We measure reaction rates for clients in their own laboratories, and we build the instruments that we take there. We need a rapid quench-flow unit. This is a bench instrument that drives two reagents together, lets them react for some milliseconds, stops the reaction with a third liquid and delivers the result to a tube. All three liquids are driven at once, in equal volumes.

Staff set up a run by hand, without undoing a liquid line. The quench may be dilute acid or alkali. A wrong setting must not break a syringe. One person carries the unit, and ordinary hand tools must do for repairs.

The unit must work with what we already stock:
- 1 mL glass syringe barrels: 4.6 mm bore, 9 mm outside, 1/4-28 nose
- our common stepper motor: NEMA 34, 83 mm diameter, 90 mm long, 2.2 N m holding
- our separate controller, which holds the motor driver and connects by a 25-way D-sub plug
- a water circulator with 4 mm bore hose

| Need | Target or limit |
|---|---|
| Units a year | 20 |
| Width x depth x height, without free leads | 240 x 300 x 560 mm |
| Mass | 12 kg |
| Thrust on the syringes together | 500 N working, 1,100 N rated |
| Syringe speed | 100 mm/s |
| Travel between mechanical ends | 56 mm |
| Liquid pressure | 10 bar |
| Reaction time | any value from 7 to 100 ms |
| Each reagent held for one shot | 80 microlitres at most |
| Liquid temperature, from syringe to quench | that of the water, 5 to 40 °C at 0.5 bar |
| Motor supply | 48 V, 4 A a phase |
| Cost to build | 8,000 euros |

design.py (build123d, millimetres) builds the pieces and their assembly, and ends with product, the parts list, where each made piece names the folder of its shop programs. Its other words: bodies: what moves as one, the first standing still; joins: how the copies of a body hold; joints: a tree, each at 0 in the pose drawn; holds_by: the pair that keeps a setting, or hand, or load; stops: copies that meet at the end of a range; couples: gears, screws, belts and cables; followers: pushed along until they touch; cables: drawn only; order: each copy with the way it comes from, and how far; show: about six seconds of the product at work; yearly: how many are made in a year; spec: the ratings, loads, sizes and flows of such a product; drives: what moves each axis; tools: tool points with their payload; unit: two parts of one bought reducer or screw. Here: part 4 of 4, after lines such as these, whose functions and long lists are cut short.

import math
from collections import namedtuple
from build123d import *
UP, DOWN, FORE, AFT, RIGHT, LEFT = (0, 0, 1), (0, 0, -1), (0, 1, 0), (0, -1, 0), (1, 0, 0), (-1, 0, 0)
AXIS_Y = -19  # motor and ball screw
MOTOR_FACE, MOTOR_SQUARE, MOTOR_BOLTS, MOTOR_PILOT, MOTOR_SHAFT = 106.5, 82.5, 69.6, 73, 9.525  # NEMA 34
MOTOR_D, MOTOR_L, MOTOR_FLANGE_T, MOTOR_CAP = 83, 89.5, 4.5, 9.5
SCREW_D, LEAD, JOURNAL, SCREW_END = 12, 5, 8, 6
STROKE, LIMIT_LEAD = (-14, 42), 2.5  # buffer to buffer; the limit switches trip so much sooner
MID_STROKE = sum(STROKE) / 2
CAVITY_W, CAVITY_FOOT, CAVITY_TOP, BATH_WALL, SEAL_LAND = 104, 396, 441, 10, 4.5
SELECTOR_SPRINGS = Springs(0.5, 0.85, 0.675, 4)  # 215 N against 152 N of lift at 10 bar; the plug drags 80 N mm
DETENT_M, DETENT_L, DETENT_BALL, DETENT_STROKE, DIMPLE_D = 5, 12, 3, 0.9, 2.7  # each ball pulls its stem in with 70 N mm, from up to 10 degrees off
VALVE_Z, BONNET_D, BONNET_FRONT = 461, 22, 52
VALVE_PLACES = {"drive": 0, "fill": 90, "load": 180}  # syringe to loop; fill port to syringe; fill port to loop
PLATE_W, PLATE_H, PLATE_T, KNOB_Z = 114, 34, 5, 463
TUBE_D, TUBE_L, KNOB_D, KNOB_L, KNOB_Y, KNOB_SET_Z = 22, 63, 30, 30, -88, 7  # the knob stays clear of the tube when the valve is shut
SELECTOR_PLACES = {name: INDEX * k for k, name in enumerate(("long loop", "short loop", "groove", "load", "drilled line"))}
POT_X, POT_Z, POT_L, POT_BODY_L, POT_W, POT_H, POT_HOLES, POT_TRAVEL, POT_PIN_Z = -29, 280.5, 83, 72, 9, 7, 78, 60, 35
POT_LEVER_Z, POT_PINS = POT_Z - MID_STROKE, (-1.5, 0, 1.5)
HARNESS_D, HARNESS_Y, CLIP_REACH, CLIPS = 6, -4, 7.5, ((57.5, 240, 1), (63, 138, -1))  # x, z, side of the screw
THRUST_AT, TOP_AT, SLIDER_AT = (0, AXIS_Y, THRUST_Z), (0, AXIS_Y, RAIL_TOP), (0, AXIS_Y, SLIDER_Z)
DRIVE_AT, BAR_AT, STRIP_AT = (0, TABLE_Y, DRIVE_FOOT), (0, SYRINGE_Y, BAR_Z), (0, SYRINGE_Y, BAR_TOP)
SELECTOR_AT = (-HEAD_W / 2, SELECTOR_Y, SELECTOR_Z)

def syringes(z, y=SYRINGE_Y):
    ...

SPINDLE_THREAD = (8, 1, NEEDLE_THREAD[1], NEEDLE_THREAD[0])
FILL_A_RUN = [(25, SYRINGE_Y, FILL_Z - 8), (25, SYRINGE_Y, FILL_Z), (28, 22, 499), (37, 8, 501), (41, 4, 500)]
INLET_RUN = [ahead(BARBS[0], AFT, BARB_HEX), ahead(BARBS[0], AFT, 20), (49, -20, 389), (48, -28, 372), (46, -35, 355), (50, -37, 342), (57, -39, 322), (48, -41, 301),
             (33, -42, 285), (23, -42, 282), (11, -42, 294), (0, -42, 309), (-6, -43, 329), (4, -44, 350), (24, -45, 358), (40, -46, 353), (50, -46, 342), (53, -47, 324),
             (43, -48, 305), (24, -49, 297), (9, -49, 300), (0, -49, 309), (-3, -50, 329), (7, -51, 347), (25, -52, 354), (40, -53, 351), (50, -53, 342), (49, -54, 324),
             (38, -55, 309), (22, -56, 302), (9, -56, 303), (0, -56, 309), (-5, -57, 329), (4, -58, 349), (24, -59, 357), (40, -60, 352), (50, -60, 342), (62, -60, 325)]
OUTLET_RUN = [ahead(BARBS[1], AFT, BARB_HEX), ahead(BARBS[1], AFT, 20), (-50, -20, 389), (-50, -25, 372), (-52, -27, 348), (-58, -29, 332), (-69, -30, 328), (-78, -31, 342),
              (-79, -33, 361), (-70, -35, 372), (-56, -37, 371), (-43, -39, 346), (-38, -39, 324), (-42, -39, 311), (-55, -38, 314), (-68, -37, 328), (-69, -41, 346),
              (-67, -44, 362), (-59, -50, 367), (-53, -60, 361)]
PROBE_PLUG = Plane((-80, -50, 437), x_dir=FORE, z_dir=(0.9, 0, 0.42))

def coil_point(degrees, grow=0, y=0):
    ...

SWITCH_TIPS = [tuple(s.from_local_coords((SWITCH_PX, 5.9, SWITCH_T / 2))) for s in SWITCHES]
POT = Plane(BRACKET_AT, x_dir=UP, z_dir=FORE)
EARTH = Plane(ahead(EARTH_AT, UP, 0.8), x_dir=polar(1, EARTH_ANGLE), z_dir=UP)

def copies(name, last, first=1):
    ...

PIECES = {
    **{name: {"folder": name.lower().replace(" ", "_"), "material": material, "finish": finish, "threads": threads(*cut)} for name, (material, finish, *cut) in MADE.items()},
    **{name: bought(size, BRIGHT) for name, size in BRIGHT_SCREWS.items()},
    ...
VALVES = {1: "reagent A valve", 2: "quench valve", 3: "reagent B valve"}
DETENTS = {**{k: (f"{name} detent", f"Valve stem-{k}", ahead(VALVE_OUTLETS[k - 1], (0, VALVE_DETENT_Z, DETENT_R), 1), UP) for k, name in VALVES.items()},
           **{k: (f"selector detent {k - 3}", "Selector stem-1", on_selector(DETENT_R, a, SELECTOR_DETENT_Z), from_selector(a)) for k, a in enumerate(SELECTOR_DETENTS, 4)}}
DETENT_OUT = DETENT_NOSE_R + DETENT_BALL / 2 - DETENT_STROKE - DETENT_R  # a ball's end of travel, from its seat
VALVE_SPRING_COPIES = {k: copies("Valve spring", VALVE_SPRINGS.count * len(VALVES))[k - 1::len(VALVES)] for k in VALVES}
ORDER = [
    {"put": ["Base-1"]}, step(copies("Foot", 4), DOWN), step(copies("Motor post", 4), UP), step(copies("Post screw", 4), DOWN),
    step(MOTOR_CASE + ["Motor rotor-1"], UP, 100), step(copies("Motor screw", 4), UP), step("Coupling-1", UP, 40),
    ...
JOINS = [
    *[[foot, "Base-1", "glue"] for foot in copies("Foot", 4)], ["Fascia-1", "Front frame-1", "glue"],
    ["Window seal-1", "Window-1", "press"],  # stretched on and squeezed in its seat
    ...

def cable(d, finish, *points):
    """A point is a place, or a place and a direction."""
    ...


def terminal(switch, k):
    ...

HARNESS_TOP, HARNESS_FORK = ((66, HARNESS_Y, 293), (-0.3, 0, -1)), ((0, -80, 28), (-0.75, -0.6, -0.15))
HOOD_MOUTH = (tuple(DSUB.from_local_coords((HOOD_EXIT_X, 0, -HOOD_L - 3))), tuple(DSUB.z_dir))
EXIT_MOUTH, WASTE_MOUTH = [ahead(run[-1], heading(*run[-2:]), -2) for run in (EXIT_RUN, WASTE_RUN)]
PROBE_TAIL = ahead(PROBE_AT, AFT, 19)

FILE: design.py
# The controller is a box of its own, with the mains and the fuses; its stop button cuts the driver's supply. Everything but the probe reaches it through the DB-25 plug.
# 48 V motor rail, from the controller's chopper driver, 4 A a phase: four-core motor lead of 0.75 mm2, on doubled 5 A contacts.
# 5 V signal rail, from the controller, 20 mA: each normally closed limit switch on a pair of wires to a limit input; the potentiometer on three to an analogue input.
# 1 mA sensing current, from a thermometer packed with the unit: four wires to the Pt100 probe, through a plug of their own. Earth: ring terminal on the base to the plug's shell.
CABLES = [
    cable(HARNESS_D, "black rubber", HARNESS_TOP, *[((x, HARNESS_Y, z + end), DOWN) for x, z, _ in CLIPS for end in (8, -8)],
          (65, -11, 98), (62, -26, 61), (50, -47, 39), (30, -66, 31), HARNESS_FORK),
    cable(8.5, "black rubber", HARNESS_FORK, (-19, -101, 23), (-31, -131, 21), (-33, -160, 11), HOOD_MOUTH),
    cable(4.5, "black rubber", ((0, AXIS_Y - MOTOR_D / 2 + 4, MOTOR_FACE - MOTOR_L + 6), AFT), ((-9, -88, 26), (-0.65, -0.75, -0.1))),
    cable(1.6, "#2d3a24 rubber", (tuple(EARTH.from_local_coords((9, 0, 1.65))), tuple(EARTH.x_dir)), (10, -84, 20), (13, -74, 29)),
    *[cable(1.3, colour, terminal(0, k), (46, -4, 232 + 2 * k), (51, -8, 243 + k), (46 + k, -9, 259), (41 + k, -9, 273), (49, -8, 286 + k), (59, -6, 297 + k), HARNESS_TOP)
      for k, colour in ((0, "#1c2a5e rubber"), (2, "black rubber"))],
    *[cable(1.3, "black rubber", terminal(1, k), (47, -4, 328 + 2 * k), (60 + k, -4, 320), (66 + k, -4, 303), HARNESS_TOP) for k in (0, 2)],
    *[cable(1, "#55585e rubber", (tuple(POT.from_local_coords((POT_PIN_Z, pin, 4.5))), FORE), (-28 + pin / 2, -24, 324), (-27 + pin / 2, -9, 346), (-14, -5 + pin / 2, 370),
            (14, -5 + pin / 2, 370), (44, -5 + pin / 2, 353), (59, -7 + pin / 2, 332), (67, -5 + pin / 2, 305), HARNESS_TOP) for pin in POT_PINS],
    *[cable(1.8, colour, (PROBE_TAIL, AFT), *[coil_point(a, 2 * k - 3 + (a > 360) * 1.2, -a / 180) for a in range(30, 660, 45)],
            (tuple(PROBE_PLUG.from_local_coords((2.5 * k - 3.75, 0, 0))), tuple(PROBE_PLUG.z_dir)))
      for k, colour in enumerate(("black rubber", "#d8d8d8 rubber", "#3a2a28 rubber", "#a8372b rubber"))],
]

product = {
    "name": "Rapid quench-flow unit with a vertical three-syringe drive",
    "yearly": 20,
    "pieces": PIECES,
    "bodies": {
        "frame": ["Base-1"],
        "slider": ["Slider-1", *copies("Slider wiper", 2), "Drive block-1", *copies("Drive block screw", 4), *copies("Dowel", 10, 9), "Push bar-1", *copies("Push bar screw", 2),
                   "Wear strip-1", *copies("Wear strip screw", 2), *copies("Limit cam", 2), *copies("Cam shim", 4), *copies("Cam screw", 4),
                   "Potentiometer fork-1", *copies("Fork screw", 2), "Potentiometer lever-1",
                   *[c for name in ("Rod foot", "Rod foot screw", "Rod set screw", "Push rod", "Plunger tip") for c in copies(name, 3)]],
        "spindle": ["Ball screw-1", "Motor rotor-1", "Coupling-1", *copies("Coupling screw", 2), *copies("Thrust bearing inner ring", 2), "Bearing spacer-1", "Locknut-1",
                    "Top bearing inner ring-1", "Circlip-1"],
        **{f"{name} plug": [*[f"{piece}-{k}" for piece in ("Valve plug", "Valve stem", "Stop pin", "Stem bearing washer", "Valve lever", "Lever set screw")], *VALVE_SPRING_COPIES[k]]
           for k, name in VALVES.items()},
        "selector plug": ["Selector plug-1", "Selector stem-1", *copies("Selector spring", SELECTOR_SPRINGS.count), "Stem bearing washer-4", "Selector handle-1", "Lever set screw-4"],
        **{f"{name} ball": [f"Detent ball-{k}"] for k, (name, *_) in DETENTS.items()},
        "needle": ["Needle-1", "Needle seal-1", "Rear knob-1", "Knob set screw-1"],
        "lower switch plunger": ["Switch plunger-1"],
        "upper switch plunger": ["Switch plunger-2"],
    },
    "joins": JOINS,
    "joints": [
        {"name": "syringe drive", "type": "slide", "on": "frame", "moves": "slider", "at": SLIDER_AT, "axis": UP, "range": STROKE},
        {"name": "motor", "type": "hinge", "on": "frame", "moves": "spindle", "at": THRUST_AT, "axis": UP},
        *[{"name": name, "type": "hinge", "on": "frame", "moves": f"{name} plug", "at": syringes(VALVE_Z)[k - 1], "axis": FORE, "range": [0, 180],  # drive, fill the syringe, fill or purge the loop
           "holds_by": [f"Valve plug-{k}", f"Valve body-{k}"]} for k, name in VALVES.items()],
        {"name": "loop selector", "type": "hinge", "on": "frame", "moves": "selector plug", "at": SELECTOR_AT, "axis": LEFT,  # four delay lines, and load
         "holds_by": ["Selector plug-1", "Selector body-1"]},
        *[{"name": name, "type": "slide", "on": "frame", "moves": f"{name} ball", "at": at, "axis": way, "range": [DETENT_OUT, DETENT_OUT + DETENT_STROKE]}
          for name, _, at, way in DETENTS.values()],
        {"name": "waste valve", "type": "screw", "on": "frame", "moves": "needle", "at": (0, KNOB_Y, KNOB_Z), "axis": AFT, "pitch": SPINDLE_THREAD[1], "range": [0, 360]},
        *[{"name": f"{end} limit", "type": "slide", "on": "frame", "moves": f"{end} switch plunger", "at": at, "axis": RIGHT, "range": [0, 0.7]}
          for end, at in zip(("lower", "upper"), SWITCH_TIPS)],
    ],
    "stops": [
        *[{"joint": "syringe drive", "at": end, "between": [f"Slider wiper-{k}", f"Buffer-{k}"]} for k, end in enumerate(STROKE, 1)],
        *[{"joint": name, "at": end, "between": [f"Stop pin-{k}", f"Valve body-{k}"]} for k, name in VALVES.items() for end in (0, 180)],
        {"joint": "waste valve", "at": 0, "between": ["Needle-1", "Waste block-1"]},
        {"joint": "waste valve", "at": 360, "between": ["Needle-1", "Knob tube-1"]},
    ],
    "couples": [{"follows": "motor", "drive": "syringe drive", "ratio": -360 / LEAD, "between": ["Ball screw-1", "Slider-1"], "unit": True}],
    "followers": [*[{"joint": name, "between": [f"Detent ball-{k}", indexed], "toward": -1} for k, (name, indexed, *_) in DETENTS.items()],
                  {"joint": "lower limit", "between": ["Switch plunger-1", "Limit cam-1"], "toward": -1},
                  {"joint": "upper limit", "between": ["Switch plunger-2", "Limit cam-2"], "toward": -1}],
    # 1 N m running and 2.2 N m holding through a 5 mm lead at 90%; 1200 rpm
    "drives": [{"joint": "syringe drive", "by": ["Motor stator-1", "Motor rotor-1"], "rated": 1100, "peak": 2400, "speed": 100, "brake": False}],
    "tools": [{"on": "Push bar-1", "at": STRIP_AT, "payload_kg": 51}],  # no weight is carried: 500 N of working thrust, of which a shot at 10 bar takes 135
    "cables": CABLES,
    "order": ORDER,
    "show": [
        {"move": {name: VALVE_PLACES["fill"] for name in VALVES.values()}, "seconds": 0.6},  # fill the syringes
        {"move": {"syringe drive": STROKE[0] + LIMIT_LEAD}, "seconds": 0.8},
        {"move": {VALVES[1]: VALVE_PLACES["load"], VALVES[3]: VALVE_PLACES["load"], "loop selector": SELECTOR_PLACES["load"], "waste valve": 360}, "seconds": 1},  # load the sample loops
        {"move": {**{name: VALVE_PLACES["drive"] for name in VALVES.values()}, "loop selector": SELECTOR_PLACES["short loop"], "waste valve": 0}, "seconds": 1},
        {"move": {"syringe drive": MID_STROKE}, "seconds": 0.6},  # push, age, push
        {"move": {"syringe drive": MID_STROKE}, "seconds": 0.4},
        {"move": {"syringe drive": STROKE[1] - LIMIT_LEAD}, "seconds": 0.6},
        {"move": {name: VALVE_PLACES["fill"] for name in VALVES.values()}, "seconds": 0.6},  # refill for the next shot
        {"move": {"syringe drive": 0}, "seconds": 0.9},
    ],
    "spec": {
        "grams": 9600,
        "volts": 48,
        "mates": [["Motor flange-1", "NEMA 34"]],
        "work": [{"drive": "syringe drive", "by": "motor", "out": "syringe drive", "travel": STROKE[1] - STROKE[0], "newtons": 500, "rated": 1100}],
        "loads": [{"on": "Push bar-1", "newtons": 500, "way": DOWN, "at": STRIP_AT}],
        "flows": [
            {"of": "water", "bar": 0.5, "in": INLET_RUN[-1], "out": OUTLET_RUN[-1], "bore": 2},
            *[{"of": "water", "bar": 10, "in": syringes(CAVITY_TOP)[k - 1], "out": EXIT_MOUTH, "open": {name: 0}, "shut": {name: 90}, "bore": 0.5}
              for k, name in VALVES.items()],
            *[{"of": "water", "bar": 10, "in": syringes(CAVITY_TOP)[0], "out": EXIT_MOUTH, "open": {"loop selector": SELECTOR_PLACES[line]},
               "shut": {"loop selector": SELECTOR_PLACES["load"]}, "bore": 0.5} for line in ("short loop", "groove", "drilled line")],
            {"of": "water", "bar": 1, "in": FILL_A_RUN[-1], "out": syringes(CAVITY_TOP)[0], "open": {VALVES[1]: 90}, "shut": {VALVES[1]: 0}, "bore": 0.5},
            {"of": "water", "bar": 1, "in": FILL_A_RUN[-1], "out": WASTE_MOUTH, "open": {VALVES[1]: 180, "loop selector": SELECTOR_PLACES["load"], "waste valve": 360},
             "shut": {VALVES[1]: 180, "loop selector": SELECTOR_PLACES["load"], "waste valve": 0}, "bore": 0.4},
        ],
    },
}
